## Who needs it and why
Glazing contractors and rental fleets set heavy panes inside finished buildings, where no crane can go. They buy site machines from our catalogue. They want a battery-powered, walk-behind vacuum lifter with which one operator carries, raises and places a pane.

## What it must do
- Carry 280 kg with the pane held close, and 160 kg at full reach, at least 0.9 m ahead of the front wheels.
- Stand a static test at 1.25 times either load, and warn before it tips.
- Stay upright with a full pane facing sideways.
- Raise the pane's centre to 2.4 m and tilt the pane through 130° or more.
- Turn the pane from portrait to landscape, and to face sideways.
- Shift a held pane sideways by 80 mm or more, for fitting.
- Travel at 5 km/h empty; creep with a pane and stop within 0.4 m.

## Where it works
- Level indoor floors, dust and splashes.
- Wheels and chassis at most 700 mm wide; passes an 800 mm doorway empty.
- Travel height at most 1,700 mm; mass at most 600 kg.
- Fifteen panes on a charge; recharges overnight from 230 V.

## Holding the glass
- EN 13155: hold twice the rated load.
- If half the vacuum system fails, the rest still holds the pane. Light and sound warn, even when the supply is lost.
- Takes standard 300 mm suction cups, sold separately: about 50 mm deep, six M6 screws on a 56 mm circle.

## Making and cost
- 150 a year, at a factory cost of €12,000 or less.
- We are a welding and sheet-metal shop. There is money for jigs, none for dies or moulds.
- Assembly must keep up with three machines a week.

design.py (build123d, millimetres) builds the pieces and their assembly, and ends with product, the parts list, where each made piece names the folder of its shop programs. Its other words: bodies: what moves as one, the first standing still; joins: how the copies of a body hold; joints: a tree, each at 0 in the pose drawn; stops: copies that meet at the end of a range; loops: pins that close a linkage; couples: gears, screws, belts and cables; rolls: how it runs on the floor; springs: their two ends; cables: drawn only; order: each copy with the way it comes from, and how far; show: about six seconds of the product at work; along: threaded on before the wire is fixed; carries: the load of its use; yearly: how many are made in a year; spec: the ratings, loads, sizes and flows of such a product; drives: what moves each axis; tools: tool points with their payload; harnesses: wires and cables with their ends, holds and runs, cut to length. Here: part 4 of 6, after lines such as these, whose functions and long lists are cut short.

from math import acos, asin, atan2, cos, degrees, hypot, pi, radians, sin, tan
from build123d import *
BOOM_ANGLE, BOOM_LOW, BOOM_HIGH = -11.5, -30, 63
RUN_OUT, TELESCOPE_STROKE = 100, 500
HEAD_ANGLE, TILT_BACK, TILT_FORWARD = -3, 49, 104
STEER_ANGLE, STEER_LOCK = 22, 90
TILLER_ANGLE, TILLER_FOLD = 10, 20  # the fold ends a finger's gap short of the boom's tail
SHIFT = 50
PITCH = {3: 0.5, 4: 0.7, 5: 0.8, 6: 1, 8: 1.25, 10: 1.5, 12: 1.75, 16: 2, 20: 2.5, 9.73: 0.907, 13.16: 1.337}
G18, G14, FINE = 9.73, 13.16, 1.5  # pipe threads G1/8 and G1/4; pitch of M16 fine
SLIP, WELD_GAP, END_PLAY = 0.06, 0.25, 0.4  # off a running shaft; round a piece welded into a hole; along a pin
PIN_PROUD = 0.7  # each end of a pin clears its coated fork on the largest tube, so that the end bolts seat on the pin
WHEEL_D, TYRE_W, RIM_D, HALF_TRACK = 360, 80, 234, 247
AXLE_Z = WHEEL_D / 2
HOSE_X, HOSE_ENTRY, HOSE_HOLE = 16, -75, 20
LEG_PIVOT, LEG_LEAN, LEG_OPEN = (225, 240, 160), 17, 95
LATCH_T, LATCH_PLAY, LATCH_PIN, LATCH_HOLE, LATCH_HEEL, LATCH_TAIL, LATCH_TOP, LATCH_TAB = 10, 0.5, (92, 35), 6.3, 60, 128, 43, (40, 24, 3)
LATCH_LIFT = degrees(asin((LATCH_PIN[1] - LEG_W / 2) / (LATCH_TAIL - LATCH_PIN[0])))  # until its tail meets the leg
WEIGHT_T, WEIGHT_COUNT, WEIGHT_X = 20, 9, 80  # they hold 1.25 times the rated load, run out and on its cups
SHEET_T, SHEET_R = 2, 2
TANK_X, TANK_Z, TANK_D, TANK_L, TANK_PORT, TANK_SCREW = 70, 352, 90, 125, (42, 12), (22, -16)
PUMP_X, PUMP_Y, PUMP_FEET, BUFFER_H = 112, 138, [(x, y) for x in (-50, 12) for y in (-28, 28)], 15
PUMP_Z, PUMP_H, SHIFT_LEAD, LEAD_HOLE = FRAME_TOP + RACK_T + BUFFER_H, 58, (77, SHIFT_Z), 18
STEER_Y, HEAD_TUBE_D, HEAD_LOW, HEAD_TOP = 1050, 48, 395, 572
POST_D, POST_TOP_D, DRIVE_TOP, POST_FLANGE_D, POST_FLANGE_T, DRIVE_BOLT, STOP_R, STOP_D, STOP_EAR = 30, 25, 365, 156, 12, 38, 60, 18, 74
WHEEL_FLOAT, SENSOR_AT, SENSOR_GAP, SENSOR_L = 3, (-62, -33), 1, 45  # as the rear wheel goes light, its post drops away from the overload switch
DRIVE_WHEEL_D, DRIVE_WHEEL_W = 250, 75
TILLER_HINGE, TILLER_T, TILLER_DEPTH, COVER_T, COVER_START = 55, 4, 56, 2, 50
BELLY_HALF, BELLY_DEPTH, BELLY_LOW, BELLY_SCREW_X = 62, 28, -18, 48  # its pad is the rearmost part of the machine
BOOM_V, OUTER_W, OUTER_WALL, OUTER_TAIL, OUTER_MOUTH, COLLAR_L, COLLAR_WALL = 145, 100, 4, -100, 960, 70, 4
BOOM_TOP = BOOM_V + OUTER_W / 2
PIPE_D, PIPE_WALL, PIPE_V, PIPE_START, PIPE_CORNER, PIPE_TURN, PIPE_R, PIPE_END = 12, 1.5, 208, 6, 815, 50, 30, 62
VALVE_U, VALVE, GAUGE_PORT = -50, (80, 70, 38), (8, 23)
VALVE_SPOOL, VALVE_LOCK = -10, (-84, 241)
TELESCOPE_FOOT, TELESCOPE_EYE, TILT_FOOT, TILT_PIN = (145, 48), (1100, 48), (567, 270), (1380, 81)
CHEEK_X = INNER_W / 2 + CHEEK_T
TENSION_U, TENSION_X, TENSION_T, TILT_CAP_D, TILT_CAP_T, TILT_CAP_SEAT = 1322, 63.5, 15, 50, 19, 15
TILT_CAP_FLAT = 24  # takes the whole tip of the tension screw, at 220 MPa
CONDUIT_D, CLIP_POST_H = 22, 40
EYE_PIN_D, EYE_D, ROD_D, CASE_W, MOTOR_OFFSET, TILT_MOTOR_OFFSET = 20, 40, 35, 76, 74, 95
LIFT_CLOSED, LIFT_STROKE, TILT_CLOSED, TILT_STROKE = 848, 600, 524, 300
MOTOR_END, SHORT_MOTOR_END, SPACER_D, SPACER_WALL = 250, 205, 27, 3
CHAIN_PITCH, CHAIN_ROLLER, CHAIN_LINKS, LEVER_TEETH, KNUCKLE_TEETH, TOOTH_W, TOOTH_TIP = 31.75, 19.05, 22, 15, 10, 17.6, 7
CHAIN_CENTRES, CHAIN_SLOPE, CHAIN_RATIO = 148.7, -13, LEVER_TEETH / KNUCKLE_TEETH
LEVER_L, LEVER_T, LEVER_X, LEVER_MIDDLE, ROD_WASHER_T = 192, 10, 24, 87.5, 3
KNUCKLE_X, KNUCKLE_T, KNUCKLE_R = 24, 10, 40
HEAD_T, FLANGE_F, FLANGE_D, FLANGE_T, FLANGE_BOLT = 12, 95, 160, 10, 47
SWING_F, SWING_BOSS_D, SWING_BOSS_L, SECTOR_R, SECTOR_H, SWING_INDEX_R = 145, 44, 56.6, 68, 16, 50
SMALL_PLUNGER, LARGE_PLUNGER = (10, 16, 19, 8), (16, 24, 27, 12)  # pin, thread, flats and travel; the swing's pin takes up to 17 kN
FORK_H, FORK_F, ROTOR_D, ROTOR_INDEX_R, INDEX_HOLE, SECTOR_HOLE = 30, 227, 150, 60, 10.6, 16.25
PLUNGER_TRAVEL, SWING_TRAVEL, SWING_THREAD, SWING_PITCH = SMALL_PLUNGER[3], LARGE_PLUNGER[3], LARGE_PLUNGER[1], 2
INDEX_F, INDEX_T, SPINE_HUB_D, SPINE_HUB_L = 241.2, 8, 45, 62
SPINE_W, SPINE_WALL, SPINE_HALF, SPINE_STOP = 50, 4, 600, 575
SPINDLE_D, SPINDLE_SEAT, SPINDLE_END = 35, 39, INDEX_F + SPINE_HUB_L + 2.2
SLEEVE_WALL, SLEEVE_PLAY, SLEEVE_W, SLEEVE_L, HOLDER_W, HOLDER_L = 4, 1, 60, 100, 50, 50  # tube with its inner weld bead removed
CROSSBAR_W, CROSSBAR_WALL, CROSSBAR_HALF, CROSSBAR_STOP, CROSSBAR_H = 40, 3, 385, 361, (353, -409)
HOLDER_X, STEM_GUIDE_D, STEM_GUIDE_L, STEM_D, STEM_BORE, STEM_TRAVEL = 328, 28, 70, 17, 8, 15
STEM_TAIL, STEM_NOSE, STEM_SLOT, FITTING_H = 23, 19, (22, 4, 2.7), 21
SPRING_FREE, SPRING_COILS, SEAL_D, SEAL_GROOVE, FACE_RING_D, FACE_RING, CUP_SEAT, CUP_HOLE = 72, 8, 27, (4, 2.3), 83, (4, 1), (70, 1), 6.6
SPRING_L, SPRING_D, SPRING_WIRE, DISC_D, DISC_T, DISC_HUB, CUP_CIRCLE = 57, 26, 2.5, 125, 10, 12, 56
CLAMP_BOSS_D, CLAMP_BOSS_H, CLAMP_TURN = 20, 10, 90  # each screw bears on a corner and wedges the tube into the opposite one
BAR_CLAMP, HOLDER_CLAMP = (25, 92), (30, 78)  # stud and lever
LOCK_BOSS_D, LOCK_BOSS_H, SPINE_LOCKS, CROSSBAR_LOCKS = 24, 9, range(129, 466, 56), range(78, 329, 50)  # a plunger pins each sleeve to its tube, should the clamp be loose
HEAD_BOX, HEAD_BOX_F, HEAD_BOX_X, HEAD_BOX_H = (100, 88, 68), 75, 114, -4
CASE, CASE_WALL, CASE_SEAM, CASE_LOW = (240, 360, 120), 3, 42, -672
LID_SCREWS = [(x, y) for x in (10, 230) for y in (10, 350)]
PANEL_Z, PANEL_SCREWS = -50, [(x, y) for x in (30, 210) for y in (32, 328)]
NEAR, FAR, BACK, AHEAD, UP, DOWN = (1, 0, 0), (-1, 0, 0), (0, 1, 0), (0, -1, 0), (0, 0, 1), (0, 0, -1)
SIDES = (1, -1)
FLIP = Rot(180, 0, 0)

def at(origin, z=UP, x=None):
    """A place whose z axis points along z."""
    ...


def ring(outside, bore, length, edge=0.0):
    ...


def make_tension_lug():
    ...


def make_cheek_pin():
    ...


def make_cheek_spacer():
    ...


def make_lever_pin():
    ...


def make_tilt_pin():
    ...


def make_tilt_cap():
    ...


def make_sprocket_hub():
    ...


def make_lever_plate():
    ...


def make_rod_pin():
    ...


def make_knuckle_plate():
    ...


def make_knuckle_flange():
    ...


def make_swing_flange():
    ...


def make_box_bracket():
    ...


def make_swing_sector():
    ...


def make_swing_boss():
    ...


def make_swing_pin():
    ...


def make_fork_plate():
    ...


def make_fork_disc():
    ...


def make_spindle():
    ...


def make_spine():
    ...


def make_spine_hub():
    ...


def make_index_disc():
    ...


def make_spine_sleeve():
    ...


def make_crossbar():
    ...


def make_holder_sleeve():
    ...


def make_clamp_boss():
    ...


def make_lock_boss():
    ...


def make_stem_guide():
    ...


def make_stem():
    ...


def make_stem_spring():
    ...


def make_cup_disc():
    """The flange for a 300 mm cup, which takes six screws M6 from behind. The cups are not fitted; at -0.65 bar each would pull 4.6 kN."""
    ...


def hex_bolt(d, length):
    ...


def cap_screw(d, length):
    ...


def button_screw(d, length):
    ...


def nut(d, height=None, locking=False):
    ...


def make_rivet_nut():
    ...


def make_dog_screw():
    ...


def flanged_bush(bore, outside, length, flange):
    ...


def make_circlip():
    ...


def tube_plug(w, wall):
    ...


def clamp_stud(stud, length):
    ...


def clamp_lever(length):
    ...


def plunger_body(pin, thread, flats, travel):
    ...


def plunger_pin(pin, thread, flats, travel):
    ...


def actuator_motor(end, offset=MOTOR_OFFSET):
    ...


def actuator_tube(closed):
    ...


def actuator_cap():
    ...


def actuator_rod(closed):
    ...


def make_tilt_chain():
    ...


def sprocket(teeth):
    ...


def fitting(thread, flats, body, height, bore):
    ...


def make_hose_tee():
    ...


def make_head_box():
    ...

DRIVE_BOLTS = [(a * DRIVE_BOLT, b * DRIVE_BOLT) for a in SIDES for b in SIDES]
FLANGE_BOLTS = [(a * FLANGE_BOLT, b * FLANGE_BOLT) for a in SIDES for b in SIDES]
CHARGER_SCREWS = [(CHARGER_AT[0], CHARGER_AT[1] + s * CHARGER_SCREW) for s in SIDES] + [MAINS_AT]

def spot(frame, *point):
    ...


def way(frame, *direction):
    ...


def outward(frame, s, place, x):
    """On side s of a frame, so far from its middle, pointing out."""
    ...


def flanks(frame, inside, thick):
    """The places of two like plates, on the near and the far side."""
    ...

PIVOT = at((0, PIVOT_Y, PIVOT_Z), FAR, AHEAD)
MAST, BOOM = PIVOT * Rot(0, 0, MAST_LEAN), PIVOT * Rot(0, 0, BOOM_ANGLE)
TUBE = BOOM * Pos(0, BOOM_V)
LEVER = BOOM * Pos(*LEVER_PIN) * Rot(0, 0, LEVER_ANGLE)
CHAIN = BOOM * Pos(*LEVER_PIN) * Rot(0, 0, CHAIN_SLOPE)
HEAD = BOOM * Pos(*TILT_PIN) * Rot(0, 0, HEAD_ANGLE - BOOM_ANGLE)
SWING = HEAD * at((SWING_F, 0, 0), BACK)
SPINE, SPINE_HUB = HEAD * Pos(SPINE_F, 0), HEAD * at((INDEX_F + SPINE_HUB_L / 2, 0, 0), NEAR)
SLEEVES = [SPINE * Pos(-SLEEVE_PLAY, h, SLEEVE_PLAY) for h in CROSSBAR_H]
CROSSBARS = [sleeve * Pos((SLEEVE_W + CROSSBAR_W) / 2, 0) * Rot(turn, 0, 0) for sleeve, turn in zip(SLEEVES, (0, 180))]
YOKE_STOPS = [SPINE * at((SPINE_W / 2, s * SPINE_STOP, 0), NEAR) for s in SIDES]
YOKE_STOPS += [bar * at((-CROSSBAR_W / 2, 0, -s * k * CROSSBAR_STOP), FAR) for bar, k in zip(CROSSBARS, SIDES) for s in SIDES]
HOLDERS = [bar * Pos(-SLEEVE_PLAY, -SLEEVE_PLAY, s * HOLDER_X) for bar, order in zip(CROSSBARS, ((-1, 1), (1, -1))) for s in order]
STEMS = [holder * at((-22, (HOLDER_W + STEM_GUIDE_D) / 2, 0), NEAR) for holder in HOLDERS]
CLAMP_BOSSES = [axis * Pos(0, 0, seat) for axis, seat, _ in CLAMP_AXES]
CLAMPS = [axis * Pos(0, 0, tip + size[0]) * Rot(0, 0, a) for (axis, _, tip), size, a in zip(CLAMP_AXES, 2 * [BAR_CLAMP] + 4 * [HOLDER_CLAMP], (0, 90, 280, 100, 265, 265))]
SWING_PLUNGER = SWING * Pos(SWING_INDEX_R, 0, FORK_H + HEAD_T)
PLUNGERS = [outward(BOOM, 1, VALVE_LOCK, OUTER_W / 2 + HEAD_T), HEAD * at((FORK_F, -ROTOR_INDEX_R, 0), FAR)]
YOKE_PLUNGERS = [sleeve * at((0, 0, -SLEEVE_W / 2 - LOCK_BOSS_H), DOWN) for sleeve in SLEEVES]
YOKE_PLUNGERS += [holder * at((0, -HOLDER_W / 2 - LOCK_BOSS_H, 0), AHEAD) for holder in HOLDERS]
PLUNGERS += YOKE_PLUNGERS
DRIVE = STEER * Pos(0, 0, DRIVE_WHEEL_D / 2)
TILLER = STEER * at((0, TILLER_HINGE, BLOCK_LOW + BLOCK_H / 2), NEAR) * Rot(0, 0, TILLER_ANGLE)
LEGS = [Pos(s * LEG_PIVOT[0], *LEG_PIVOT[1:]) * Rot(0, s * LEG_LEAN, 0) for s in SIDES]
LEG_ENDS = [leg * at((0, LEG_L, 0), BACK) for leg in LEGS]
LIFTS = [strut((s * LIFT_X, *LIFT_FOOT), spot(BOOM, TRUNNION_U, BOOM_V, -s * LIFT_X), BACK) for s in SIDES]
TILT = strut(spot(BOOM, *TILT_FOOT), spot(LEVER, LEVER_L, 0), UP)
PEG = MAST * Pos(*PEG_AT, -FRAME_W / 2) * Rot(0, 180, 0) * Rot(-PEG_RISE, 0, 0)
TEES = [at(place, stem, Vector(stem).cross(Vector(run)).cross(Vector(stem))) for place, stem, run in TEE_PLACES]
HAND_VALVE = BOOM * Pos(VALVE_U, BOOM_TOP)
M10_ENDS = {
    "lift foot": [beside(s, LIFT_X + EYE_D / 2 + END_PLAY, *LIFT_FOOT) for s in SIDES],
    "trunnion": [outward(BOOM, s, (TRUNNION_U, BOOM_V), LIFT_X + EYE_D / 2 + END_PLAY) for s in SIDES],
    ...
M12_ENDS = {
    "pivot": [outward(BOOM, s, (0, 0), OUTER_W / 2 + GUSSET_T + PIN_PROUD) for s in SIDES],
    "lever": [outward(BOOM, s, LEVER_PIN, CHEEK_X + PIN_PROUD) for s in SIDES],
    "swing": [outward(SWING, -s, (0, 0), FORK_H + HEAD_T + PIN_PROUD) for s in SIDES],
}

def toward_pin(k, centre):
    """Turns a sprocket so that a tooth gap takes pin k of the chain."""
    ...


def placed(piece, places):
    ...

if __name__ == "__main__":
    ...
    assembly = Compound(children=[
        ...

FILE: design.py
        *placed(make_tension_lug(), [outward(BOOM, s, (TENSION_U, TILT_PIN[1]), CHEEK_X) * at((0, 0, 0), NEAR) for s in SIDES]),  # Tension lug
        *placed(nut(10, 5), [BOOM * at((TENSION_U, TILT_PIN[1], -s * TENSION_X), FAR) for s in SIDES]),  # Tension nut
        *placed(hex_bolt(10, 45), [BOOM * at((TILT_PIN[0] - TILT_CAP_FLAT - 45, TILT_PIN[1], -s * TENSION_X), FAR) for s in SIDES]),  # Tension screw
        *placed(make_cheek_pin(), [BOOM * Pos(*p) for p in (TELESCOPE_EYE, TILT_FOOT)]),  # Cheek pin
        *placed(make_cheek_spacer(), [outward(BOOM, s, p, EYE_D / 2 + END_PLAY) for p in (TELESCOPE_EYE, TILT_FOOT) for s in SIDES]),  # Cheek spacer
        TILT[0] * actuator_motor(MOTOR_END, TILT_MOTOR_OFFSET),  # Tilt motor
        TILT[0] * actuator_tube(TILT_CLOSED),  # Tilt tube
        TILT[0] * Pos(0, 0, TILT_CLOSED - 52) * actuator_cap(),  # Tilt wiper
        TILT[1] * actuator_rod(TILT_CLOSED),  # Tilt rod
        LEVER * make_lever_pin(),  # Lever pin
        *placed(make_sprocket_hub(), [LEVER, HEAD]),  # Sprocket hub
        *placed(make_lever_plate(), flanks(LEVER, LEVER_X, LEVER_T)),  # Lever plate
        LEVER * Pos(LEVER_L, 0) * make_rod_pin(),  # Rod pin
        *placed(ring(37, 21, ROD_WASHER_T), flanks(LEVER * Pos(LEVER_L, 0), LEVER_X - ROD_WASHER_T, ROD_WASHER_T)),  # Rod washer
        *placed(make_circlip(), [outward(LEVER, s, (LEVER_L, 0), LEVER_X + LEVER_T + 0.15) for s in SIDES]),  # Circlip
        toward_pin(0, 0) * sprocket(LEVER_TEETH),  # Lever sprocket
        toward_pin(8, CHAIN_CENTRES) * sprocket(KNUCKLE_TEETH),  # Knuckle sprocket
        CHAIN * make_tilt_chain(),  # Tilt chain
        HEAD * make_tilt_pin(),  # Tilt pin
        *placed(make_tilt_cap(), [outward(BOOM, s, TILT_PIN, CHEEK_X + PIN_PROUD) for s in SIDES]),  # Tilt cap
        *placed(hex_bolt(12, 25), [outward(HEAD, s, (0, 0), CHEEK_X + PIN_PROUD + TILT_CAP_T) for s in SIDES]),  # Tilt bolt

        *placed(make_knuckle_plate(), flanks(HEAD, KNUCKLE_X, KNUCKLE_T)),  # Knuckle plate
        HEAD * at((FLANGE_F, 0, 0), NEAR) * make_knuckle_flange(),  # Knuckle flange
        HEAD * at((FLANGE_F + FLANGE_T, 0, 0), NEAR) * make_swing_flange(),  # Swing flange
        *placed(cap_screw(10, 20), [HEAD * at((FLANGE_F, h, z), FAR) for h, z in FLANGE_BOLTS]),  # Flange screw
        HEAD * at((HEAD_BOX_F, HEAD_BOX_H, -HEAD_BOX_X), NEAR, DOWN) * make_box_bracket(),  # Box bracket
        HEAD * Pos(HEAD_BOX_F, HEAD_BOX_H, -HEAD_BOX_X) * make_head_box(),  # Head box
        *placed(button_screw(4, 8), [HEAD * at((HEAD_BOX_F + 3, HEAD_BOX_H + s * 28, -HEAD_BOX_X), NEAR) for s in SIDES]),  # Head box screw
        *placed(make_swing_sector(), flanks(SWING, SECTOR_H, HEAD_T)),  # Swing sector
        SWING * make_swing_boss(),  # Swing boss
        SWING * make_swing_pin(),  # Swing pin
        *placed(make_fork_plate(), flanks(SWING, FORK_H, HEAD_T)),  # Fork plate
        HEAD * at((FORK_F, 0, 0), NEAR) * make_fork_disc(),  # Fork disc
        HEAD * at((FORK_F, 0, 0), NEAR) * make_spindle(),  # Spindle
        SWING_PLUNGER * plunger_body(*LARGE_PLUNGER),  # Swing plunger body

        SWING_PLUNGER * plunger_pin(*LARGE_PLUNGER),  # Swing plunger pin
        *placed(plunger_body(*SMALL_PLUNGER), PLUNGERS),  # Plunger body
        *placed(plunger_pin(*SMALL_PLUNGER), PLUNGERS),  # Plunger pin

        SPINE * make_spine(),  # Spine
        SPINE_HUB * make_spine_hub(),  # Spine hub
        *placed(flanged_bush(SPINDLE_D, SPINDLE_SEAT, 26, 47), [outward(SPINE_HUB, s, (0, 0), SPINE_HUB_L / 2) for s in SIDES]),  # Spindle bush
        HEAD * at((INDEX_F, 0, 0), NEAR) * make_index_disc(),  # Index disc
        *placed(tube_plug(SPINE_W, SPINE_WALL), [SPINE * at((0, s * SPINE_HALF, 0), (0, s, 0)) for s in SIDES]),  # Spine plug
        *placed(make_spine_sleeve(), SLEEVES),  # Spine sleeve
        *placed(make_crossbar(), CROSSBARS),  # Crossbar
        *placed(tube_plug(CROSSBAR_W, CROSSBAR_WALL), [outward(bar, s * k, (0, 0), CROSSBAR_HALF) for bar, k in zip(CROSSBARS, SIDES) for s in SIDES]),  # Crossbar plug
        *placed(make_rivet_nut(), YOKE_STOPS),  # Rivet nut
        *placed(ring(12, 6.4, 1.6), YOKE_STOPS),  # Stop washer
        *placed(button_screw(6, 16), [place * Pos(0, 0, 1.6) for place in YOKE_STOPS]),  # Stop screw
        *placed(make_holder_sleeve(), HOLDERS),  # Holder sleeve
        *placed(make_clamp_boss(), CLAMP_BOSSES),  # Clamp boss
        *placed(make_lock_boss(), [plunger * Pos(0, 0, -LOCK_BOSS_H) for plunger in YOKE_PLUNGERS]),  # Lock boss
        *placed(clamp_stud(*BAR_CLAMP), CLAMPS[:2]),  # Bar clamp stud
        *placed(clamp_lever(BAR_CLAMP[1]), CLAMPS[:2]),  # Bar clamp lever
        *placed(clamp_stud(*HOLDER_CLAMP), CLAMPS[2:]),  # Clamp stud
        *placed(clamp_lever(HOLDER_CLAMP[1]), CLAMPS[2:]),  # Clamp lever
        *placed(make_stem_guide(), STEMS),  # Stem guide
        *placed(make_stem(), STEMS),  # Stem
        *placed(make_dog_screw(), [stem * at((0, STEM_GUIDE_D / 2, STEM_GUIDE_L / 2), BACK) for stem in STEMS]),  # Dog screw
        *placed(nut(16, locking=True), [stem * FLIP for stem in STEMS]),  # Stem nut
        *placed(fitting(G18, 14, 13.8, FITTING_H, 6), [stem * at((0, 0, -STEM_TAIL), DOWN) for stem in STEMS]),  # Stem fitting
        *placed(make_stem_spring(), [stem * Pos(0, 0, STEM_GUIDE_L) for stem in STEMS]),  # Stem spring
        *placed(make_cup_disc(), [stem * Pos(0, 0, STEM_GUIDE_L + SPRING_L) for stem in STEMS]),  # Cup disc
        *placed(Torus(SEAL_D / 2, 1.5), [stem * Pos(0, 0, STEM_GUIDE_L + SPRING_L + DISC_HUB + DISC_T - CUP_SEAT[1] - 0.8) for stem in STEMS]),  # Disc seal
        *placed(make_hose_tee(), TEES),  # Hose tee
    ])


# ---- Pieces
YELLOW, RED, ZINC, BLACK = "#f2b005 paint", "#b3202c paint", "zinc steel", "black plastic"
S355, S235, DC01, CRMO = "structural steel S355", "mild steel S235", "steel DC01", "alloy steel 42CrMo4"


def made(material, finish, names):
    return {name: {"folder": name.lower().replace(" ", "_"), "material": material, "finish": finish} for name in names.split(", ")}


def thread(male, d, start, end, pitch=None):
    return {"male": male, "d": d, "pitch": pitch or PITCH[d], "from": list(start), "to": list(end)}


def axial(male, d, start, end, pitch=None):
    return thread(male, d, (0, 0, start), (0, 0, end), pitch)


def unit(name, material, finish, grams, *threads):
    return {"bought": name, "material": material, "finish": finish, "grams": grams, **({"threads": list(threads)} if threads else {})}


def actuator(names, name, tube, rod_grams):
    looks = (("aluminium", "#2b2c30 paint", 3900), ("aluminium", "aluminium", tube), ("PA6", BLACK, 30), ("stainless steel", "chrome", rod_grams))
    return {piece: unit(name, *look) for piece, look in zip(names.split(", "), looks)}


STANDARD = {  # screws in steel that have neither lock nut nor lock washer are set with threadlocker
    "ISO4017 M4x12": "Lid screw", "ISO4017 M8x16": "Deck bolt", "ISO4017 M8x200": "Battery bolt", "ISO4017 M10x20": "End bolt M10", "ISO4017 M10x25": "Drive bolt", "ISO4017 M10x30": "Guide bolt", "ISO4017 M10x45": "Tension screw",
    "ISO4017 M10x55": "Shift bolt", "ISO4017 M12x25": "End bolt M12, Tilt bolt", "ISO4017 M12x30": "Weight bolt", "ISO4017 M12x35": "Wheel bolt", "ISO4017 M16x90": "Tiller bolt", "ISO4017 M16x100": "Leg bolt",
    "ISO4762 M3x8": "Board screw", "ISO4762 M4x8": "Pendant screw, Pump screw, Panel screw, Gear screw, Charger screw, Fuse screw", "ISO4762 M4x35": "Valve screw", "ISO4762 M6x35": "Latch screw",
    "ISO4762 M5x8": "Earth screw", "ISO4762 M6x10": "Reservoir screw", "ISO4762 M8x10": "Leg stop", "ISO4762 M10x20": "Flange screw", "ISO7380 M4x8": "Head box screw, Loom screw", "ISO7380 M5x8": "Clip screw, Collar screw",
    "ISO7380 M5x10": "Box screw", "ISO7380 M4x12": "Belly screw", "ISO7380 M6x12": "Cover screw", "ISO7380 M6x16": "Stop screw", "ISO7380 M8x12": "Hood screw", "ISO10642 M5x12": "Pad screw",
    "ISO10511 M4": "Buffer nut", "ISO7040 M6": "Latch nut", "ISO7040 M10": "Shift nut", "ISO10511 M16": "Hinge nut", "ISO10511 M16x1.5": "Stem nut",
    "ISO7040 M20": "Spindle nut", "ISO4035 M10": "Tension nut", "ISO4035 M12x1": "Switch nut", "ISO7089 M5": "Earth washer", "ISO7089 M6": "Stop washer", "ISO7089 M20": "Rod washer", "NYLON M16": "Friction washer",
    "CLINCH M4": "Gear nut", "NYLON M6": "Lid spacer", "CLINCH M6": "Clinch nut", "INSERT M5x4": "Pad insert", "STANDOFF M3x10": "Standoff", "BEARING 6205": "Wheel bearing inner, Wheel bearing outer", "ORING 24x3": "Disc seal",
    "MAGNET 20x5": "Radio magnet",
}
WHEEL = "solid rubber wheel 360 x 80 on a steel rim, seats for two 6205, 500 kg"
DRIVE_UNIT = "drive wheel 250 x 75 with gear motor 24 V 700 W, 24:1, and spring brake"
BUILT_IN = "built-in driver with soft start and current limit"
SHIFT_UNIT = f"electric linear actuator 24 V, 4000 N, 8 mm/s, stroke 100, {BUILT_IN}"
VALVE_UNIT = "two-circuit 3/2 hand valve for vacuum, ports G1/4, lockable lever, with one contact that closes at release and one that closes at hold"
LEVER_UNIT, BAR_LEVER_UNIT = "ratchet clamp handle 78 mm with stud M10 x 30", "ratchet clamp handle 92 mm with stud M10 x 25"
PLUNGER_UNIT = "short index plunger M16x1.5, thread 12 long, pin 10, travel 8"
SWING_PLUNGER_UNIT = "short index plunger M24x2, thread 12 long, pin 16, travel 12"
ISOLATOR_UNIT = "two-pole battery isolator switch 100 A and 20 A with key, 22 mm hole"
STOP_UNIT = "emergency stop button, latching, 1 NC, 3 A, in a split clamp for a 22 mm bar"
RADIO_UNIT = "radio transmitter with its cells, eight hold-to-run buttons and a latching stop button"
BELLY_UNIT = "anti-crush reversing switch with a pad of 136 x 64, brass inserts"
LINED = "mild steel strip with sintered bronze and PTFE lining", "tin-plated steel"  # drawn at their seats' size; free, these bushes are 0.04 to 0.09 larger

PIECES = {
    **made(S355, YELLOW, "Beam, Mast, Mast cap, Mast gusset, Side wall, Front plate, Outrigger plate, Leg fork, Axle tube, Guide tube, Pivot boss, Thread boss, Tapped pad, Weight rod, Shift foot, "
           "Steering cheek, Steering stop plate, Steering top plate, Steering head, Charger guard, Stowage peg, End plate, Shift plate, Shift lug, Leg, Leg sleeve, Roller stub, Tiller block, "
           "Tiller cheek, Tiller stop, Handlebar, Outer boom, Boom collar, Boom cap, Boom gusset, Lifting eye, Pipe bridge, Inner boom, Cheek, Tension lug, Latch ear, Leg latch, Latch tab, Belly plate, Valve lug"),
    **made(CRMO, YELLOW, "Lift pin, Trunnion"),
    **made(DC01, YELLOW, "Hood, Hood flank, Notched flank, Battery tray, Battery front, Battery rear, Battery lid, Tiller cover, Pendant holder, Eye guard"),
    **made(S235, YELLOW, "Vacuum pipe"),
    **made(S235, RED, "Weight plate"),
    **made(S235, ZINC, "Pump rack, Battery chock, Battery clamp, Axle ring, Bearing spacer, Wheel cap, Weight washer, Gusset spacer, Cheek spacer, Spindle washer"),
    **made(S355, ZINC, "Post flange, Steering stop, Sprocket hub, Lever plate, Knuckle plate, Knuckle flange, Swing flange, Box bracket, Swing sector, Swing boss, "
           "Fork plate, Fork disc, Spine, Spine hub, Index disc, Spine sleeve, Crossbar, Holder sleeve, Clamp boss, Lock boss, Stem guide, Tilt cap"),
    **made(CRMO, ZINC, "Pivot pin, Gusset pin, Cheek pin, Lever pin, Rod pin, Tilt pin, Swing pin, Spindle, Stem, Steering post"),
    **made(CRMO, "chrome", "Axle, Guide shaft"),
    **made("acetal (POM)", "white plastic", "Front pad, Rear pad, Leg roller"),
    **made("galvanised steel DX51D", ZINC, "Mounting panel"),
    **made("aluminium 6061-T6", "aluminium", "Cup disc"),
    **made("spring steel", "blackened steel", "Stem spring, Latch spring"),
    **made("stainless steel 304", "stainless steel", "Front shim, Rear shim"),
    **made("FR4", "green plastic", "Actuator board, Vacuum board"),
    **{name: {"bought": size} for size, names in STANDARD.items() for name in names.split(", ")},
    **actuator("Lift motor, Lift tube, Lift cap, Lift rod", f"electric linear actuator 24 V, 10000 N, 7 mm/s, stroke 600, {BUILT_IN}, Hall sensors for running in step, two position outputs", 1900, 3000),
    **actuator("Telescope motor, Telescope tube, Telescope cap, Telescope rod", f"electric linear actuator 24 V, 6000 N, 14 mm/s, stroke 500, {BUILT_IN}", 1900, 2700),
    **actuator("Tilt motor, Tilt tube, Tilt wiper, Tilt rod", f"electric linear actuator 24 V, 20000 N, 4 mm/s, stroke 300, {BUILT_IN}, one position contact", 1100, 1900),
    "Shift actuator": unit(SHIFT_UNIT, "aluminium", "#2b2c30 paint", 2300),
    "Shift rod": unit(SHIFT_UNIT, "stainless steel", "chrome", 450),
    "Rim": unit(WHEEL, "steel", RED, 4200),
    "Tyre": unit(WHEEL, "rubber", "#3a3a3c rubber", 5400),
    "Drive gearbox": unit(DRIVE_UNIT, "cast iron", "dark grey paint", 11000, *[thread(False, 10, (*p, DRIVE_TOP - DRIVE_WHEEL_D / 2), (*p, DRIVE_TOP - DRIVE_WHEEL_D / 2 - 18)) for p in DRIVE_BOLTS]),
    "Drive motor": unit(DRIVE_UNIT, "steel", "black paint", 8000),
    "Drive wheel": unit(DRIVE_UNIT, "cast iron with a polyurethane tread", "#3a3a3c plastic", 6000),
    "Key": unit("parallel key DIN6885 A 8 x 7 x 36, steel C45", "steel", "steel", 15),
    "Dog screw": unit("set screw with dog point ISO 4028 M5 x 8", "steel", ZINC, 0.8, axial(True, 5, 0, -5.3)),
    "Rivet nut": unit("blind rivet nut M6, countersunk head, sheet 1.5-4.5, steel", "steel", ZINC, 3.5, axial(False, 6, -9, -16)),
    "Earth lock washer": unit("serrated lock washer DIN 6798 A, 5.3 x 10 x 0.6", "spring steel", ZINC, 0.3),
    "Box washer": unit("large washer ISO 7093 M5, 5.3 x 15 x 1", "steel", ZINC, 1.2),
    "Circlip": unit("shaft circlip DIN 471 20 x 1.2, groove 19 x 1.3", "spring steel", "blackened steel", 1.5) | {"flexible": True},
    "Lid washer": unit("large washer ISO 7093 M6, 6.4 x 18 x 1.6", "steel", "blackened steel", 2.8),
    "Hood washer": unit("large washer ISO 7093 M8, 8.4 x 24 x 2", "steel", "blackened steel", 6.2),
    "Washer M10": unit("large washer ISO 7093 M10, 10.5 x 30 x 2.5", "steel", ZINC, 12),
    "Washer M12": unit("large washer ISO 7093 M12, 13 x 37 x 3", "steel", ZINC, 22),
    "Axle bush": unit("wrapped composite bush 35 x 39 x 30", *LINED, 52),
    "Guide bush": unit("wrapped composite bush 25 x 28 x 25", *LINED, 23),
    "Steering bush": unit("flanged composite bush 30 x 34 x 26, flange 42", *LINED, 46),
    "Spindle bush": unit("flanged composite bush 35 x 39 x 26, flange 47", *LINED, 54),
    "Pivot shim": unit("shim washer DIN 988 25 x 35 x 1", "steel", "steel", 3.7),
    "Pivot bush": unit("flanged composite bush 25 x 28 x 21.5, flange 35", *LINED, 24),
    "Tilt chain": unit("high-strength roller chain 100H, pitch 31.75, simplex, 22 pitches, breaking load 145 kN", "steel", "blackened steel", 3500),
    "Lever sprocket": unit("weld-on plate sprocket for chain 100H, 15 teeth, hardened at the teeth, bore 48", "steel 16MnCr5", "grey steel", 2000),
    "Knuckle sprocket": unit("weld-on plate sprocket for chain 100H, 10 teeth, hardened at the teeth, bore 48", "steel 16MnCr5", "grey steel", 730),
    "Clamp stud": unit(LEVER_UNIT, "mild steel", "blackened steel", 40, axial(True, 10, 0, -HOLDER_CLAMP[0])),
    "Clamp lever": unit(LEVER_UNIT, "zinc", "black paint", 75),
    "Bar clamp stud": unit(BAR_LEVER_UNIT, "mild steel", "blackened steel", 50, axial(True, 10, 0, -BAR_CLAMP[0])),
    "Bar clamp lever": unit(BAR_LEVER_UNIT, "zinc", "black paint", 125),
    "Plunger body": unit(PLUNGER_UNIT, "steel", ZINC, 26, axial(True, 16, 0, -HEAD_T, FINE)),
    "Plunger pin": unit(PLUNGER_UNIT, "steel pin with a PA6 knob", "black", 32),
    "Swing plunger body": unit(SWING_PLUNGER_UNIT, "steel", ZINC, 65, axial(True, SWING_THREAD, 0, -HEAD_T, SWING_PITCH)),
    "Swing plunger pin": unit(SWING_PLUNGER_UNIT, "steel pin with a PA6 knob", "black", 90),
    "Spine plug": unit("tube end plug for tube 50 x 50 x 3-5", "polyethylene", BLACK, 15),
    "Crossbar plug": unit("tube end plug for tube 40 x 40 x 3-4", "polyethylene", BLACK, 10),
    "Peg plug": unit("tube end plug for tube dia. 42 x 3", "polyethylene", "#8a3020 plastic", 9),
    "Beam grommet": unit("rubber grommet for a 36 mm hole, 36 x 31, 5 mm panel", "rubber", "black rubber", 6),
    "Hose grommet": unit("rubber grommet for a 20 mm hole, 20 x 12, 5 mm panel", "rubber", "black rubber", 3),
    "Rack grommet": unit("rubber grommet for an 18 mm hole, 18 x 12, 3 mm panel", "rubber", "black rubber", 2),
    "Lead clip": unit("P-clip for 6 mm cable, nylon, M4", "PA6", BLACK, 0.6),
    "Tiller clip": unit("P-clip for 7 mm cable, nylon, M4", "PA6", BLACK, 0.7),
    "Drive clip": unit("P-clip for 12 mm cable, nylon, M4", "PA6", BLACK, 1),
    "Conduit clip": unit("P-clip 22 mm, band 12 wide, nylon, M5", "PA6", BLACK, 2),
    "Clip post": unit("hexagon spacer M5 x 40, male and female, steel", "steel", ZINC, 26, axial(True, 5, 0, -8), axial(False, 5, CLIP_POST_H, CLIP_POST_H - 10)),
    "Gland": unit("cable gland M20 x 1.5, cable 5 to 9 mm, nylon, IP68", "PA6", BLACK, 9, axial(True, 20, 0, -9, FINE)),
    "Drive gland": unit("cable gland M20 x 1.5, cable 7 to 13 mm, nylon, IP68", "PA6", BLACK, 9, axial(True, 20, 0, -9, FINE)),
    "Gland nut": unit("gland locknut M20 x 1.5, nylon", "PA6", BLACK, 2, axial(False, 20, 0, 6, FINE)),
    "Conduit gland": unit("conduit gland M32 x 1.5 for 22 mm conduit, nylon", "PA6", BLACK, 22, axial(True, 32, 0, -9, FINE)),
    "Conduit nut": unit("gland locknut M32 x 1.5, nylon", "PA6", BLACK, 4, axial(False, 32, 0, 6, FINE)),
    "Reservoir": unit("vacuum reservoir 0.6 l, three ports G1/4", "aluminium", "aluminium", 520,
                      *[thread(False, G14, (k * TANK_PORT[0], 5, TANK_PORT[1]), (k * TANK_PORT[0], -6, TANK_PORT[1])) for k in (-1, 0, 1)],
                      *[thread(False, 6, (s * TANK_SCREW[0], 0, TANK_SCREW[1]), (s * TANK_SCREW[0], -9, TANK_SCREW[1])) for s in SIDES]),
    "Reservoir fitting": unit("push-in pneumatic fitting G1/4, 12 mm tube, straight, 10 bar", "brass", "nickel", 28, axial(True, G14, 0, -6)),
    **{name: unit("push-in pneumatic fitting G1/8, 8 mm tube, straight, 10 bar", "brass", "nickel", 14, axial(True, G18, 0, -6)) for name in ("Stem fitting", "Pump fitting")},
    "Pipe union": unit("compression fitting G1/4, 12 mm pipe, straight", "steel", ZINC, 45, axial(True, G14, 0, -7)),
    "Check valve": unit("vacuum check valve with filter G1/4, 8 mm tube", "brass", "nickel", 30, axial(True, G14, 0, -6)),
    "Vacuum switch": unit("vacuum switch G1/4, opens at -0.65 bar, 42 V 4 A", "brass", "brass", 90, axial(True, G14, 0, -6)),
    "Vacuum pump": unit("diaphragm vacuum pump 24 V 50 W, 30 l/min, -0.85 bar, inlet G1/8", "aluminium", "aluminium", 1300, axial(False, G18, PUMP_H, PUMP_H - 10)),
    "Pump buffer": unit("rubber buffer mount 15 x 15 M4, stud 10 mm and tapped hole", "rubber on steel plates", "black rubber", 8, axial(True, 4, 0, -10), axial(False, 4, BUFFER_H, BUFFER_H - 6.5)),
    "Hand valve": unit(VALVE_UNIT, "aluminium", "aluminium", 520, *[thread(False, G18, (*GAUGE_PORT, s * VALVE[1] / 2), (*GAUGE_PORT, s * (VALVE[1] / 2 - 10))) for s in SIDES],
                       *[thread(False, G14, *[(VALVE[0] / 2 - depth, PIPE_V - BOOM_TOP, s * HOSE_X) for depth in (0, 9)]) for s in SIDES]),
    "Valve lever": unit(VALVE_UNIT, "steel", "black", 70),
    "Vacuum gauge": unit("vacuum gauge 40 mm, -1 to 0 bar, back entry G1/8, with a contact that closes at -0.6 bar, 24 V 0.1 A", "steel", "black paint", 60, axial(True, G18, 0, -8)),
    "Hose coupler": unit("quick coupler, 12 mm compression end, push-in plug for 8 mm hose", "brass", "nickel", 60),
    "Hose tee": unit("push-in tee for 8 mm tube, 10 bar", "brass", "nickel", 30),
    "Battery": unit("sealed lead-acid battery 12 V 60 Ah, M6 terminals", "lead in a PP case", "dark grey plastic", 18500),
    "Main fuse": unit("slow bolt-down fuse 80 A 58 V in a holder with two M6 studs and, ahead of it, blade fuses 10 A and 7.5 A", "PA6", "red plastic", 80),
    "Control box": unit("enclosure base 360 x 240 x 102, with brass inserts, holes to order", "ABS", "#d9d8cf plastic", 950,
                        *[thread(False, 4, (x, y, CASE[2] / 2 - CASE_WALL), (x, y, CASE[2] / 2 - CASE_WALL - 14)) for x, y in LID_SCREWS],
                        *[thread(False, 4, (x, y, PANEL_Z - SHEET_T), (x, y, PANEL_Z - SHEET_T - 7.2)) for x, y in PANEL_SCREWS],
                        *[thread(False, 4, (x, y, -CASE[2] / 2), (x, y, 7.2 - CASE[2] / 2)) for x, y in CHARGER_SCREWS]),
    "Control lid": unit("enclosure lid 360 x 240 x 18, with gasket, holes to order", "ABS", "#d9d8cf plastic", 340),
    "Traction controller": unit("traction controller 24 V 70 A, with brake output and an input for its second speed range", "aluminium", BLACK, 450),
    "Contactor": unit("two-pole contactor, 80 A and 30 A, coil 24 V with diode", "steel", BLACK, 350),
    "Fuse block": unit("blade fuse block with negative bus, four ways: 30 A, 3 A, spare, 3 A", "PA6", BLACK, 90),
    "Emergency stop": unit("one-piece emergency stop button 22 mm, latching, 1 NC, 3 A, side screw terminals", "PA6", "red plastic", 45, axial(True, 22, 0, -14, FINE)),
    "Sounder": unit("sealed panel sounder 22 mm with built-in red LED, 6 to 28 V 30 mA, 100 dB at 1 m, IP67, side screw terminals", "PA6", "red plastic", 30, axial(True, 22, 0, -14, FINE)),
    "Isolator": unit(ISOLATOR_UNIT, "PA6", BLACK, 100, axial(True, 22, 0, 9, FINE)),
    "Isolator key": unit(ISOLATOR_UNIT, "PA6", BLACK, 8),
    "Panel nut": unit("fixing ring M22 x 1.5, nylon", "PA6", BLACK, 3, axial(False, 22, 0, 6, FINE)),
    "Mains plug": unit("IEC 60309 plug 230 V 16 A, 2P+E, IP44", "PA6", "#2a4f9e plastic", 120),
    "Plug clip": unit("snap pipe clip 48 mm, M4", "PA6", BLACK, 8),
    "Red lamp": unit("signal lamp 22 mm, LED 24 V 0.5 W, red", "PC", "red plastic", 20, axial(True, 22, 0, -14, FINE)),
    "Green lamp": unit("signal lamp 22 mm, LED 24 V 0.5 W, green", "PC", "green plastic", 20, axial(True, 22, 0, -14, FINE)),
    "Battery gauge": unit("battery gauge 24 V, LED bar, for a cut-out of 46 x 24", "ABS", BLACK, 35),
    "Charger": unit("sealed battery charger 230 V to 24 V 8 A, fused input, earthed case, IP65, with a contact that opens on mains", "aluminium", "#1f5fa8 paint", 1400),
    "Overload switch": unit("inductive switch M12x1, two wires, closed within 2 mm of steel, 30 V 0.2 A", "brass", "nickel", 25, axial(True, 12, 0, SENSOR_L - 6, 1)),
    "Head box": unit("radio remote receiver 24 V, eight outputs behind a stop relay, in a sealed box with brass inserts", "ABS", "#c9cbd0 plastic", 320, *[thread(False, 4, (0, s * 28, 0), (-8, s * 28, 0)) for s in SIDES]),
    "Hand control": unit("hand control 24 V, eight hold-to-run buttons, brass inserts", "ABS", "#c9cbd0 plastic", 180, *[thread(False, 4, (38, s * 12, 0), (38, s * 12, 8)) for s in SIDES]),
    "Radio transmitter": unit(RADIO_UNIT, "ABS", BLACK, 220),
    "Radio stop": unit(RADIO_UNIT, "PA6", "red plastic", 10),
    "Throttle": unit("thumb throttle 5k with direction switch, split clamp for a 22 mm bar", "PA6", BLACK, 140),
    "Belly switch": unit(BELLY_UNIT, "PA6", BLACK, 150, *[thread(False, 4, (BELLY_LOW, s * BELLY_SCREW_X, 0), (BELLY_LOW, s * BELLY_SCREW_X, 10)) for s in SIDES]),
    "Belly pad": unit(BELLY_UNIT, "PA6", "red plastic", 60),
    "Stop housing": unit(STOP_UNIT, "PA6", BLACK, 120),
    "Stop button": unit(STOP_UNIT, "PA6", "red plastic", 10),
    "Speed switch": unit("sealed toggle switch M12x1, creep and travel, 30 V 3 A", "brass", "nickel", 25, axial(True, 12, -COVER_T, 11 - COVER_T, 1)),
    "Station switch": unit("sealed changeover toggle switch M12x1, tiller and radio, 30 V 3 A", "brass", "nickel", 25, axial(True, 12, -COVER_T, 11 - COVER_T, 1)),
    "Grip": unit("handlebar grip 22 x 120", "rubber", "black rubber", 60),
}
PIECES["Stem"]["threads"] = [axial(True, 16, STEM_GUIDE_L + SPRING_L + 3, STEM_GUIDE_L + SPRING_L + STEM_NOSE, FINE), axial(True, 16, -STEM_TAIL, 1, FINE), axial(False, G18, -STEM_TAIL, 8 - STEM_TAIL)]
PIECES["Cup disc"]["threads"] = [axial(False, 16, 0, DISC_HUB + DISC_T - CUP_SEAT[1], FINE)]


# ---- Names of copies
def copies(names):
    """Copies from a list such as "Beam, Side wall*2, Pivot bush-3": the first, the first so many, or the one named."""
    found = []
    for name in names.split(", "):
        piece, _, count = name.partition("*")
        found += [name] if name[0] == "@" or name.rpartition("-")[2].isdigit() else [f"{piece}-{k + 1}" for k in range(int(count or 1))]
    return found


def numbered(piece, *numbers):
    return ", ".join(f"{piece}-{k}" for k in numbers)


def pin_end(key, side):
    """Washer, bolt and place at one end of a pin."""
    size, ends = ("M10", M10_ENDS) if key in M10_ENDS else ("M12", M12_ENDS)
    k = 2 * list(ends).index(key) + side
    return f"Washer {size}-{k}", f"End bolt {size}-{k}", ends[key][side - 1]


def pin_ends(*keys):
    return [name for key in keys for side in (1, 2) for name in pin_end(key, side)[:2]]


PAIR = ((1, NEAR), (2, FAR))
ALONG, SQUARE = way(BOOM, 1, 0), way(BOOM, 0, 1)
FACING, UPRIGHT = way(HEAD, 1, 0), way(HEAD, 0, 1)
MAST_FRONT, MAST_UP = way(MAST, 1, 0), way(MAST, 0, 1)
ACROSS = way(TILLER, 0, 0, 1)


def axis_of(frame):
    return way(frame, 0, 0, 1)


# ---- Bodies
BODIES = {
    "axle": copies("Axle, Guide shaft, End plate, Shift plate, Shift lug*2, Guide bolt*2, Shift rod, Shift bolt-2, Shift nut-2, Axle ring*2, Wheel bearing inner*4, Bearing spacer*2, Wheel cap*2, Wheel bolt*2"),
    "chassis": copies("Beam, Thread boss*5, Mast, Tapped pad, Earth lock washer, Earth washer, Earth screw, Mast cap, Mast gusset*2, Side wall*2, Front plate, Outrigger plate*2, Leg fork*4, Axle tube, Guide tube, Pivot boss, Lift pin, Weight rod*2, Shift foot*2, "
                      f"Steering cheek*2, Steering stop plate, Steering top plate, Steering head, Charger guard, Stowage peg, Peg plug, Weight plate*{2 * WEIGHT_COUNT}, Beam grommet*3, Hose grommet*2, "
                      "Axle bush*2, Guide bush*2, Pivot bush*2, Shift actuator, Shift bolt, Shift nut, Leg bolt*2, Hinge nut*2, Friction washer*4, Steering bush*2, Pivot shim*2, Pump rack, Rack grommet, Deck bolt*4, Reservoir*2, "
                      "Reservoir screw*4, Reservoir fitting*2, Vacuum switch*2, Check valve*2, Vacuum pump*2, Pump fitting*2, Pump buffer*8, Buffer nut*8, Pump screw*8, Hood, Hood flank, Notched flank, Hood washer*2, Hood screw*2, "
                      "Battery tray, Battery front, Battery rear, Battery lid, Lid spacer*2, Lid washer*2, Clinch nut*4, Cover screw*4, Battery*2, Main fuse, Fuse screw*2, Battery chock, Battery clamp, Battery bolt, Control box, Control lid, Lid screw*4, "
                      "Box washer*4, Box screw*4, Mounting panel, Panel screw*4, Standoff*10, Actuator board, Vacuum board, Board screw*10, Traction controller, Contactor, Fuse block, Gear nut*6, Gear screw*6, Emergency stop, "
                      "Isolator, Isolator key, Panel nut*5, Mains plug, Plug clip, Red lamp, Green lamp, Battery gauge, Gland*12, Drive gland, Gland nut*13, Conduit gland, Conduit nut, Charger, Charger screw*3, Overload switch, Switch nut*2, "
                      "Drive clip, Tiller clip, Lead clip, Loom screw*3, Weight washer*4, Weight bolt*4, Sounder, Radio transmitter, Radio stop, Radio magnet*2")
    + pin_ends("lift foot"),
    "steering": copies("Steering post, Post flange, Steering stop, Drive gearbox, Drive motor, Drive bolt*4, Key, Tiller block, Spindle washer, Spindle nut"),
    "drive wheel": copies("Drive wheel"),
    "tiller": copies("Tiller cheek*2, Tiller cover, Tiller stop*2, Tiller bolt, Hinge nut-3, Friction washer-5, Friction washer-6, Handlebar, Grip*2, Belly switch, Throttle, Pendant holder, Hand control, Pendant screw*2, "
                     "Tiller clip-2, Loom screw-4, Belly plate, Belly pad, Belly screw*2, Stop housing, Stop button, Speed switch, Switch nut-3, Station switch, Switch nut-4"),
    "boom": copies("Outer boom, Boom collar, Boom cap, Boom gusset*2, Trunnion*2, Eye guard*2, Lifting eye, Pipe bridge*2, Vacuum pipe*2, Hose coupler*2, Hand valve, Valve lug, Plunger body, Pipe union*2, Vacuum gauge*2, Valve screw*2, Pivot pin, Telescope motor, "
                   "Telescope tube, Telescope cap, Gusset pin, Gusset spacer*2, Front pad*4, Front shim*4, Pad insert*8, Collar screw*8, Conduit clip*3, Clip screw*3, Tapped pad-2, Tapped pad-3") + pin_ends("pivot", "trunnion", "telescope foot"),
    "valve lever": copies("Valve lever"),
    "inner boom": copies("Inner boom, Rear pad*4, Rear shim*4, Pad screw*8, Cheek*2, Tension lug*2, Tension screw*2, Tension nut*2, Cheek pin*2, Cheek spacer*4, Telescope rod, Lever pin, Tilt chain, Tilt pin, Tilt cap*2, Tilt bolt*2, Clip post, "
                         + numbered("Conduit clip", 4, 5, 6, 7) + ", " + numbered("Clip screw", 4, 5, 6, 7)) + pin_ends("telescope eye", "tilt foot", "lever"),
    "tilt case": copies("Tilt motor, Tilt tube, Tilt wiper"),
    "tilt rod": copies("Tilt rod"),
    "lever": copies("Sprocket hub, Lever plate*2, Lever sprocket, Rod pin, Rod washer*2, Circlip*2, Pivot bush-3, Pivot bush-4, Pivot shim-3, Pivot shim-4"),
    "knuckle": copies("Sprocket hub-2, Knuckle sprocket, Knuckle plate*2, Knuckle flange, Swing flange, Flange screw*4, Box bracket, Head box, Head box screw*2, Swing sector*2, Swing boss, Hose tee-2, Pivot shim-5, Pivot shim-6, "
                      + numbered("Pivot bush", 5, 6, 7, 8)),
    "fork": copies("Fork plate*2, Fork disc, Spindle, Swing pin, Swing plunger body, Plunger body-2, Spindle washer-2, Spindle nut-2") + pin_ends("swing"),
    "swing plunger": copies("Swing plunger pin"),
    "yoke": copies("Spine, Spine hub, Index disc, Spine plug*2, Rivet nut*2, Stop washer*2, Stop screw*2, Spindle bush*2, Hose tee"),
}
for k in (1, 2):
    BODIES |= {
        f"wheel {k}": copies(f"Rim-{k}, Tyre-{k}, " + numbered("Wheel bearing outer", k, k + 2)),
        f"leg {k}": copies(f"Leg-{k}, Leg sleeve-{k}, Thread boss-{k + 5}, Roller stub-{k}, Leg stop-{k}, Latch spring-{k}, Latch screw-{k}, Latch nut-{k}, " + numbered("Latch ear", 2 * k - 1, 2 * k))
        + list(pin_end("roller", k)[:2]),
        f"latch {k}": copies(f"Leg latch-{k}, Latch tab-{k}"),
        f"roller {k}": [f"Leg roller-{k}"],
        f"lift case {k}": copies(f"Lift motor-{k}, Lift tube-{k}, Lift cap-{k}"),
        f"lift rod {k}": [f"Lift rod-{k}"],
        f"plunger {k}": [f"Plunger pin-{k}"],
        f"plunger {k + 2}": [f"Plunger pin-{k + 2}"],
        f"crossbar {k}": copies(f"Spine sleeve-{k}, Crossbar-{k}, Clamp boss-{k}, Lock boss-{k}, Plunger body-{k + 2}, " + numbered("Crossbar plug", 2 * k - 1, 2 * k)) + [f"{piece}-{2 * k + n}" for piece in ("Rivet nut", "Stop washer", "Stop screw") for n in (1, 2)],
        f"clamp {k}": copies(f"Bar clamp stud-{k}, Bar clamp lever-{k}"),
    }
for k in (1, 2, 3, 4):
    BODIES |= {f"holder {k}": copies(f"Holder sleeve-{k}, Stem guide-{k}, Dog screw-{k}, Clamp boss-{k + 2}, Lock boss-{k + 2}, Plunger body-{k + 4}, Stem spring-{k}"), f"plunger {k + 4}": [f"Plunger pin-{k + 4}"], f"stem {k}": copies(f"Stem-{k}, Stem nut-{k}, Stem fitting-{k}, Cup disc-{k}, Disc seal-{k}")}
BODIES |= {f"clamp {k + 2}": copies(f"Clamp stud-{k}, Clamp lever-{k}") for k in (1, 2, 3, 4)}


# ---- Joints
def joint(name, kind, on, moves, origin, axis, span=None, **more):
    return {"name": name, "type": kind, "on": on, "moves": moves, "at": origin, "axis": axis, **({"range": span} if span else {}), **more}


def stop(name, value, *between):
    return {"joint": name, "at": value, "between": between}


TILT_RANGE = [-TILT_FORWARD - HEAD_ANGLE, TILT_BACK - HEAD_ANGLE]  # from upright, with the boom at BOOM_ANGLE
STEER_RANGE = [-STEER_LOCK - STEER_ANGLE, STEER_LOCK - STEER_ANGLE]
TILLER_RANGE = [-TILLER_ANGLE, TILLER_FOLD - TILLER_ANGLE]
LIFT_OUT = (LIFTS[0][1].position - LIFTS[0][0].position).length - LIFT_CLOSED
TILT_OUT = (TILT[1].position - TILT[0].position).length - TILT_CLOSED
JOINTS = [
    joint("side shift", "slide", "axle", "chassis", (0, 0, AXLE_Z), NEAR, [-SHIFT, SHIFT]),
    joint("steering", "hinge", "chassis", "steering", (0, STEER_Y, HEAD_TOP), UP, STEER_RANGE, holds_by="hand"),  # the post also slides down by WHEEL_FLOAT in its bushes at overload
    joint("travel", "hinge", "steering", "drive wheel", DRIVE.position, ACROSS),
    joint("tiller", "hinge", "steering", "tiller", TILLER.position, ACROSS, TILLER_RANGE, holds_by=["Friction washer-5", "Tiller block-1"]),
    joint("lift", "hinge", "chassis", "boom", PIVOT.position, FAR, [BOOM_LOW - BOOM_ANGLE, BOOM_HIGH - BOOM_ANGLE]),
    joint("release valve", "hinge", "boom", "valve lever", spot(HAND_VALVE, VALVE_SPOOL, VALVE[2]), SQUARE, [0, 45], after={"valve lock": PLUNGER_TRAVEL}, holds_by=["Plunger pin-1", "Valve lever-1"]),
    joint("valve lock", "slide", "boom", "plunger 1", PLUNGERS[0].position, NEAR, [0, PLUNGER_TRAVEL]),
    joint("telescope", "slide", "boom", "inner boom", spot(TUBE, OUTER_MOUTH, 0), ALONG, [-RUN_OUT, TELESCOPE_STROKE - RUN_OUT]),
    joint("tilt", "hinge", "inner boom", "knuckle", HEAD.position, FAR, TILT_RANGE),
    joint("tilt lever", "hinge", "inner boom", "lever", LEVER.position, FAR, [a / CHAIN_RATIO for a in TILT_RANGE]),
    joint("tilt case", "hinge", "inner boom", "tilt case", TILT[0].position, FAR),
    joint("tilt rod", "slide", "tilt case", "tilt rod", TILT[1].position, axis_of(TILT[0]), [-TILT_OUT, TILT_STROKE - TILT_OUT]),
    joint("swing", "hinge", "knuckle", "fork", SWING.position, UPRIGHT, [-90, 90], after={"swing lock": SWING_TRAVEL}, holds_by=["Swing plunger pin-1", "Swing sector-2"]),
    joint("rotation", "hinge", "fork", "yoke", SPINE.position, FACING, [-180, 180], after={"rotation lock": PLUNGER_TRAVEL}, holds_by=["Plunger pin-2", "Index disc-1"]),
    joint("swing lock", "slide", "fork", "swing plunger", SWING_PLUNGER.position, UPRIGHT, [0, SWING_TRAVEL]),
    joint("rotation lock", "slide", "fork", "plunger 2", PLUNGERS[1].position, -FACING, [0, PLUNGER_TRAVEL]),
]
STOPS = [*[stop("steering", a, "Steering stop-1", "Steering stop plate-1") for a in STEER_RANGE], *[stop("tiller", a, f"Tiller stop-{k}", "Tiller block-1") for k, a in enumerate(TILLER_RANGE, 1)]]
for k, s, leg, end, (case, eye), h in zip((1, 2), SIDES, LEGS, LEG_ENDS, LIFTS, CROSSBAR_H):
    inward, outer = ROTOR_D / 2 + SLEEVE_L / 2 - abs(h), SPINE_STOP - 6 - SLEEVE_L / 2 - abs(h)
    JOINTS += [
        joint(f"wheel {k}", "hinge", "axle", f"wheel {k}", (s * HALF_TRACK, 0, AXLE_Z), NEAR),
        joint(f"leg {k}", "hinge", "chassis", f"leg {k}", leg.position, axis_of(leg) * -s, [0, LEG_OPEN], after={f"latch {k}": LATCH_LIFT}, holds_by=[f"Leg latch-{k}", f"Leg fork-{k + 1}"]),
        joint(f"latch {k}", "hinge", f"leg {k}", f"latch {k}", spot(leg, 0, *LATCH_PIN), way(leg, *FAR), [0, LATCH_LIFT]),
        joint(f"roller {k}", "hinge", f"leg {k}", f"roller {k}", end.position, BACK),
        joint(f"lift case {k}", "hinge", "chassis", f"lift case {k}", case.position, NEAR),
        joint(f"lift rod {k}", "slide", f"lift case {k}", f"lift rod {k}", eye.position, axis_of(case), [-LIFT_OUT, LIFT_STROKE - LIFT_OUT]),
        joint(f"crossbar {k}", "slide", "yoke", f"crossbar {k}", SLEEVES[k - 1].position, UPRIGHT * s, [inward, outer], after={f"clamp {k}": CLAMP_TURN, f"crossbar lock {k}": PLUNGER_TRAVEL}, holds_by=[f"Bar clamp stud-{k}", "Spine-1"]),
        joint(f"crossbar lock {k}", "slide", f"crossbar {k}", f"plunger {k + 2}", YOKE_PLUNGERS[k - 1].position, axis_of(YOKE_PLUNGERS[k - 1]), [0, PLUNGER_TRAVEL]),
    ]
    STOPS += [*[stop(f"leg {k}", a, f"Leg stop-{k}", f"Leg fork-{3 * k - 2}") for a in (0, LEG_OPEN)], *[stop(f"latch {k}", a, f"Leg latch-{k}", f"Leg-{k}") for a in (0, LATCH_LIFT)],
              stop(f"crossbar {k}", inward, f"Spine sleeve-{k}", "Index disc-1"), stop(f"crossbar {k}", outer, f"Spine sleeve-{k}", f"Stop screw-{k}")]
for k, holder, stem in zip((1, 2, 3, 4), HOLDERS, STEMS):
    bar, inward, outer = (k + 1) // 2, 54.75 - HOLDER_X, CROSSBAR_STOP - 5.25 - HOLDER_L / 2 - HOLDER_X
    JOINTS += [joint(f"holder {k}", "slide", f"crossbar {bar}", f"holder {k}", holder.position, NEAR if k % 2 else FAR, [inward, outer], after={f"clamp {k + 2}": CLAMP_TURN, f"holder lock {k}": PLUNGER_TRAVEL}, holds_by=[f"Clamp stud-{k}", f"Crossbar-{bar}"]),
               joint(f"holder lock {k}", "slide", f"holder {k}", f"plunger {k + 4}", YOKE_PLUNGERS[k + 1].position, axis_of(YOKE_PLUNGERS[k + 1]), [0, PLUNGER_TRAVEL]),
               joint(f"stem {k}", "slide", f"holder {k}", f"stem {k}", stem.position, -FACING, [0, STEM_TRAVEL])]
    STOPS += [stop(f"holder {k}", inward, f"Holder sleeve-{k}", f"Spine sleeve-{bar}"), stop(f"holder {k}", outer, f"Holder sleeve-{k}", f"Stop screw-{k + 2}"),
              stop(f"stem {k}", 0, f"Stem nut-{k}", f"Stem guide-{k}"), stop(f"stem {k}", STEM_TRAVEL, f"Stem-{k}", f"Stem guide-{k}")]
JOINTS += [joint(f"clamp {k}", "screw", f"crossbar {k}" if k < 3 else f"holder {k - 2}", f"clamp {k}", clamp.position, axis_of(clamp), [0, CLAMP_TURN], pitch=PITCH[10]) for k, clamp in enumerate(CLAMPS, 1)]

# ---- Order of assembly; each step also lists the joins that it makes. All welds are MAG.
JOINS = []


def put(names, source=None, travel=300, to="", how="weld", **more):
    """One step: the copies come from a direction, and each is joined to those under "to"."""
    JOINS.extend([a, b, how] for a in copies(names) for b in (copies(to) if to else []))
    return {"put": copies(names), **({"from": source, "travel": travel} if source is not None else {}), **more}


def both(names, travel=300, to="", how="weld"):
    """A step from each side; # stands for 1 on the near and 2 on the far side."""
    return [put(names.replace("#", str(k)), side, travel, to.replace("#", str(k)), how) for k, side in PAIR]


def group(name, *steps):
    return {"group": name, "steps": list(steps)}


def bolt_up(key, sides=(1, 2)):
    return [put(name, axis_of(place), 40) for *names, place in (pin_end(key, side) for side in sides) for name in names]


CHASSIS_STEPS = [
    put("Beam"), put("Thread boss*5", UP, 30, "Beam"), put("Mast", BACK, to="Beam"), put("Pivot boss, Tapped pad", NEAR, to="Mast"), put("Mast cap", MAST_UP, to="Mast"), *both("Mast gusset-#", to="Beam, Mast"),
    put("Axle tube, Guide tube, Lift pin", NEAR, 400, "Beam"), put("Front plate", AHEAD, to="Beam"), *both("Side wall-#", to="Front plate, Axle tube, Guide tube"),
    *both("Outrigger plate-#", to="Beam, Side wall-#"), put("Leg fork*2", BACK, 100, "Outrigger plate"), put("Leg fork-3, Leg fork-4", BACK, 100, "Outrigger plate-2"),
    put("Shift foot*2", UP, to="Beam, Side wall"), put("Steering stop plate", BACK, to="Mast"), *both("Steering cheek-#", to="Mast, Steering stop plate"),
    put("Steering top plate", BACK, to="Steering cheek*2"), put("Steering head", DOWN, to="Steering stop plate, Steering top plate"),
    put("Weight rod", NEAR, 500, "Mast"), put("Weight rod-2", NEAR, 500, "Steering cheek*2"), put("Charger guard, Stowage peg", NEAR, to="Mast"),
    put("Peg plug", axis_of(PEG), 40, "Stowage peg", "press"),
    *both("Axle bush-#", 60, "Axle tube", "press"), *both("Guide bush-#", 60, "Guide tube", "press"), *both("Pivot bush-#", 60, "Pivot boss", "press"),
    put("Beam grommet*3", UP, 30), put("Hose grommet*2", -MAST_FRONT, 30), put("Drive clip, Tiller clip, Lead clip", FAR, 30), put("Loom screw*3", FAR, 30),
]

AXLE_STEPS = [
    put("Axle, Guide shaft", NEAR, 700), put("End plate", NEAR),
    group("shift plate", put("Shift plate"), put("Shift lug*2", NEAR, to="Shift plate")), put("@shift plate", FAR), *both("Guide bolt-#, Axle ring-#"),
    put("Shift actuator, Shift rod", UP), put("Shift bolt*2", AHEAD, 70), put("Shift nut*2", BACK, 30),
]
for (k, side), leg in zip(PAIR, LEGS):
    JOINS += [[f"Wheel bearing outer-{n}", f"Rim-{k}", "press"] for n in (k, k + 2)]
    AXLE_STEPS += [
        group(f"wheel {k}", put(f"Rim-{k}, Tyre-{k}"), put(f"Wheel bearing inner-{k}, Wheel bearing outer-{k}", -Vector(side), 60), put(f"Bearing spacer-{k}", side, 90),
              put(f"Wheel bearing inner-{k + 2}, Wheel bearing outer-{k + 2}", side, 60)),
        put(f"@wheel {k}", side), put(f"Wheel cap-{k}", side, 40), put(f"Wheel bolt-{k}", side, 60),
        group(f"latch {k}", put(f"Leg latch-{k}"), put(f"Latch tab-{k}", axis_of(leg), 20, f"Leg latch-{k}")),
        group(f"leg {k}", put(f"Leg-{k}"), put(f"Leg sleeve-{k}, Thread boss-{k + 5}", -axis_of(leg), 60, f"Leg-{k}"), put(f"Roller stub-{k}", BACK, 60, f"Leg-{k}"),
              put(numbered("Latch ear", 2 * k - 1, 2 * k), axis_of(leg), 40, f"Leg-{k}"), put(f"Leg roller-{k}", BACK, 60), *bolt_up("roller", [k]),
              put(f"Latch spring-{k}", axis_of(leg), 80), put(f"@latch {k}", axis_of(leg), 40), put(f"Latch screw-{k}", way(leg, *NEAR), 50), put(f"Latch nut-{k}", way(leg, *FAR), 30)),
        put(f"@leg {k}", BACK), put(numbered("Friction washer", 2 * k - 1, 2 * k), way(leg, *side), 100), put(f"Leg bolt-{k}", axis_of(leg), 130),
        put(f"Hinge nut-{k}", -axis_of(leg), 40), put(f"Leg stop-{k}", -axis_of(leg), 40),
    ]
JOINS += [["Stop housing-1", "Handlebar-1", "clamp"]]
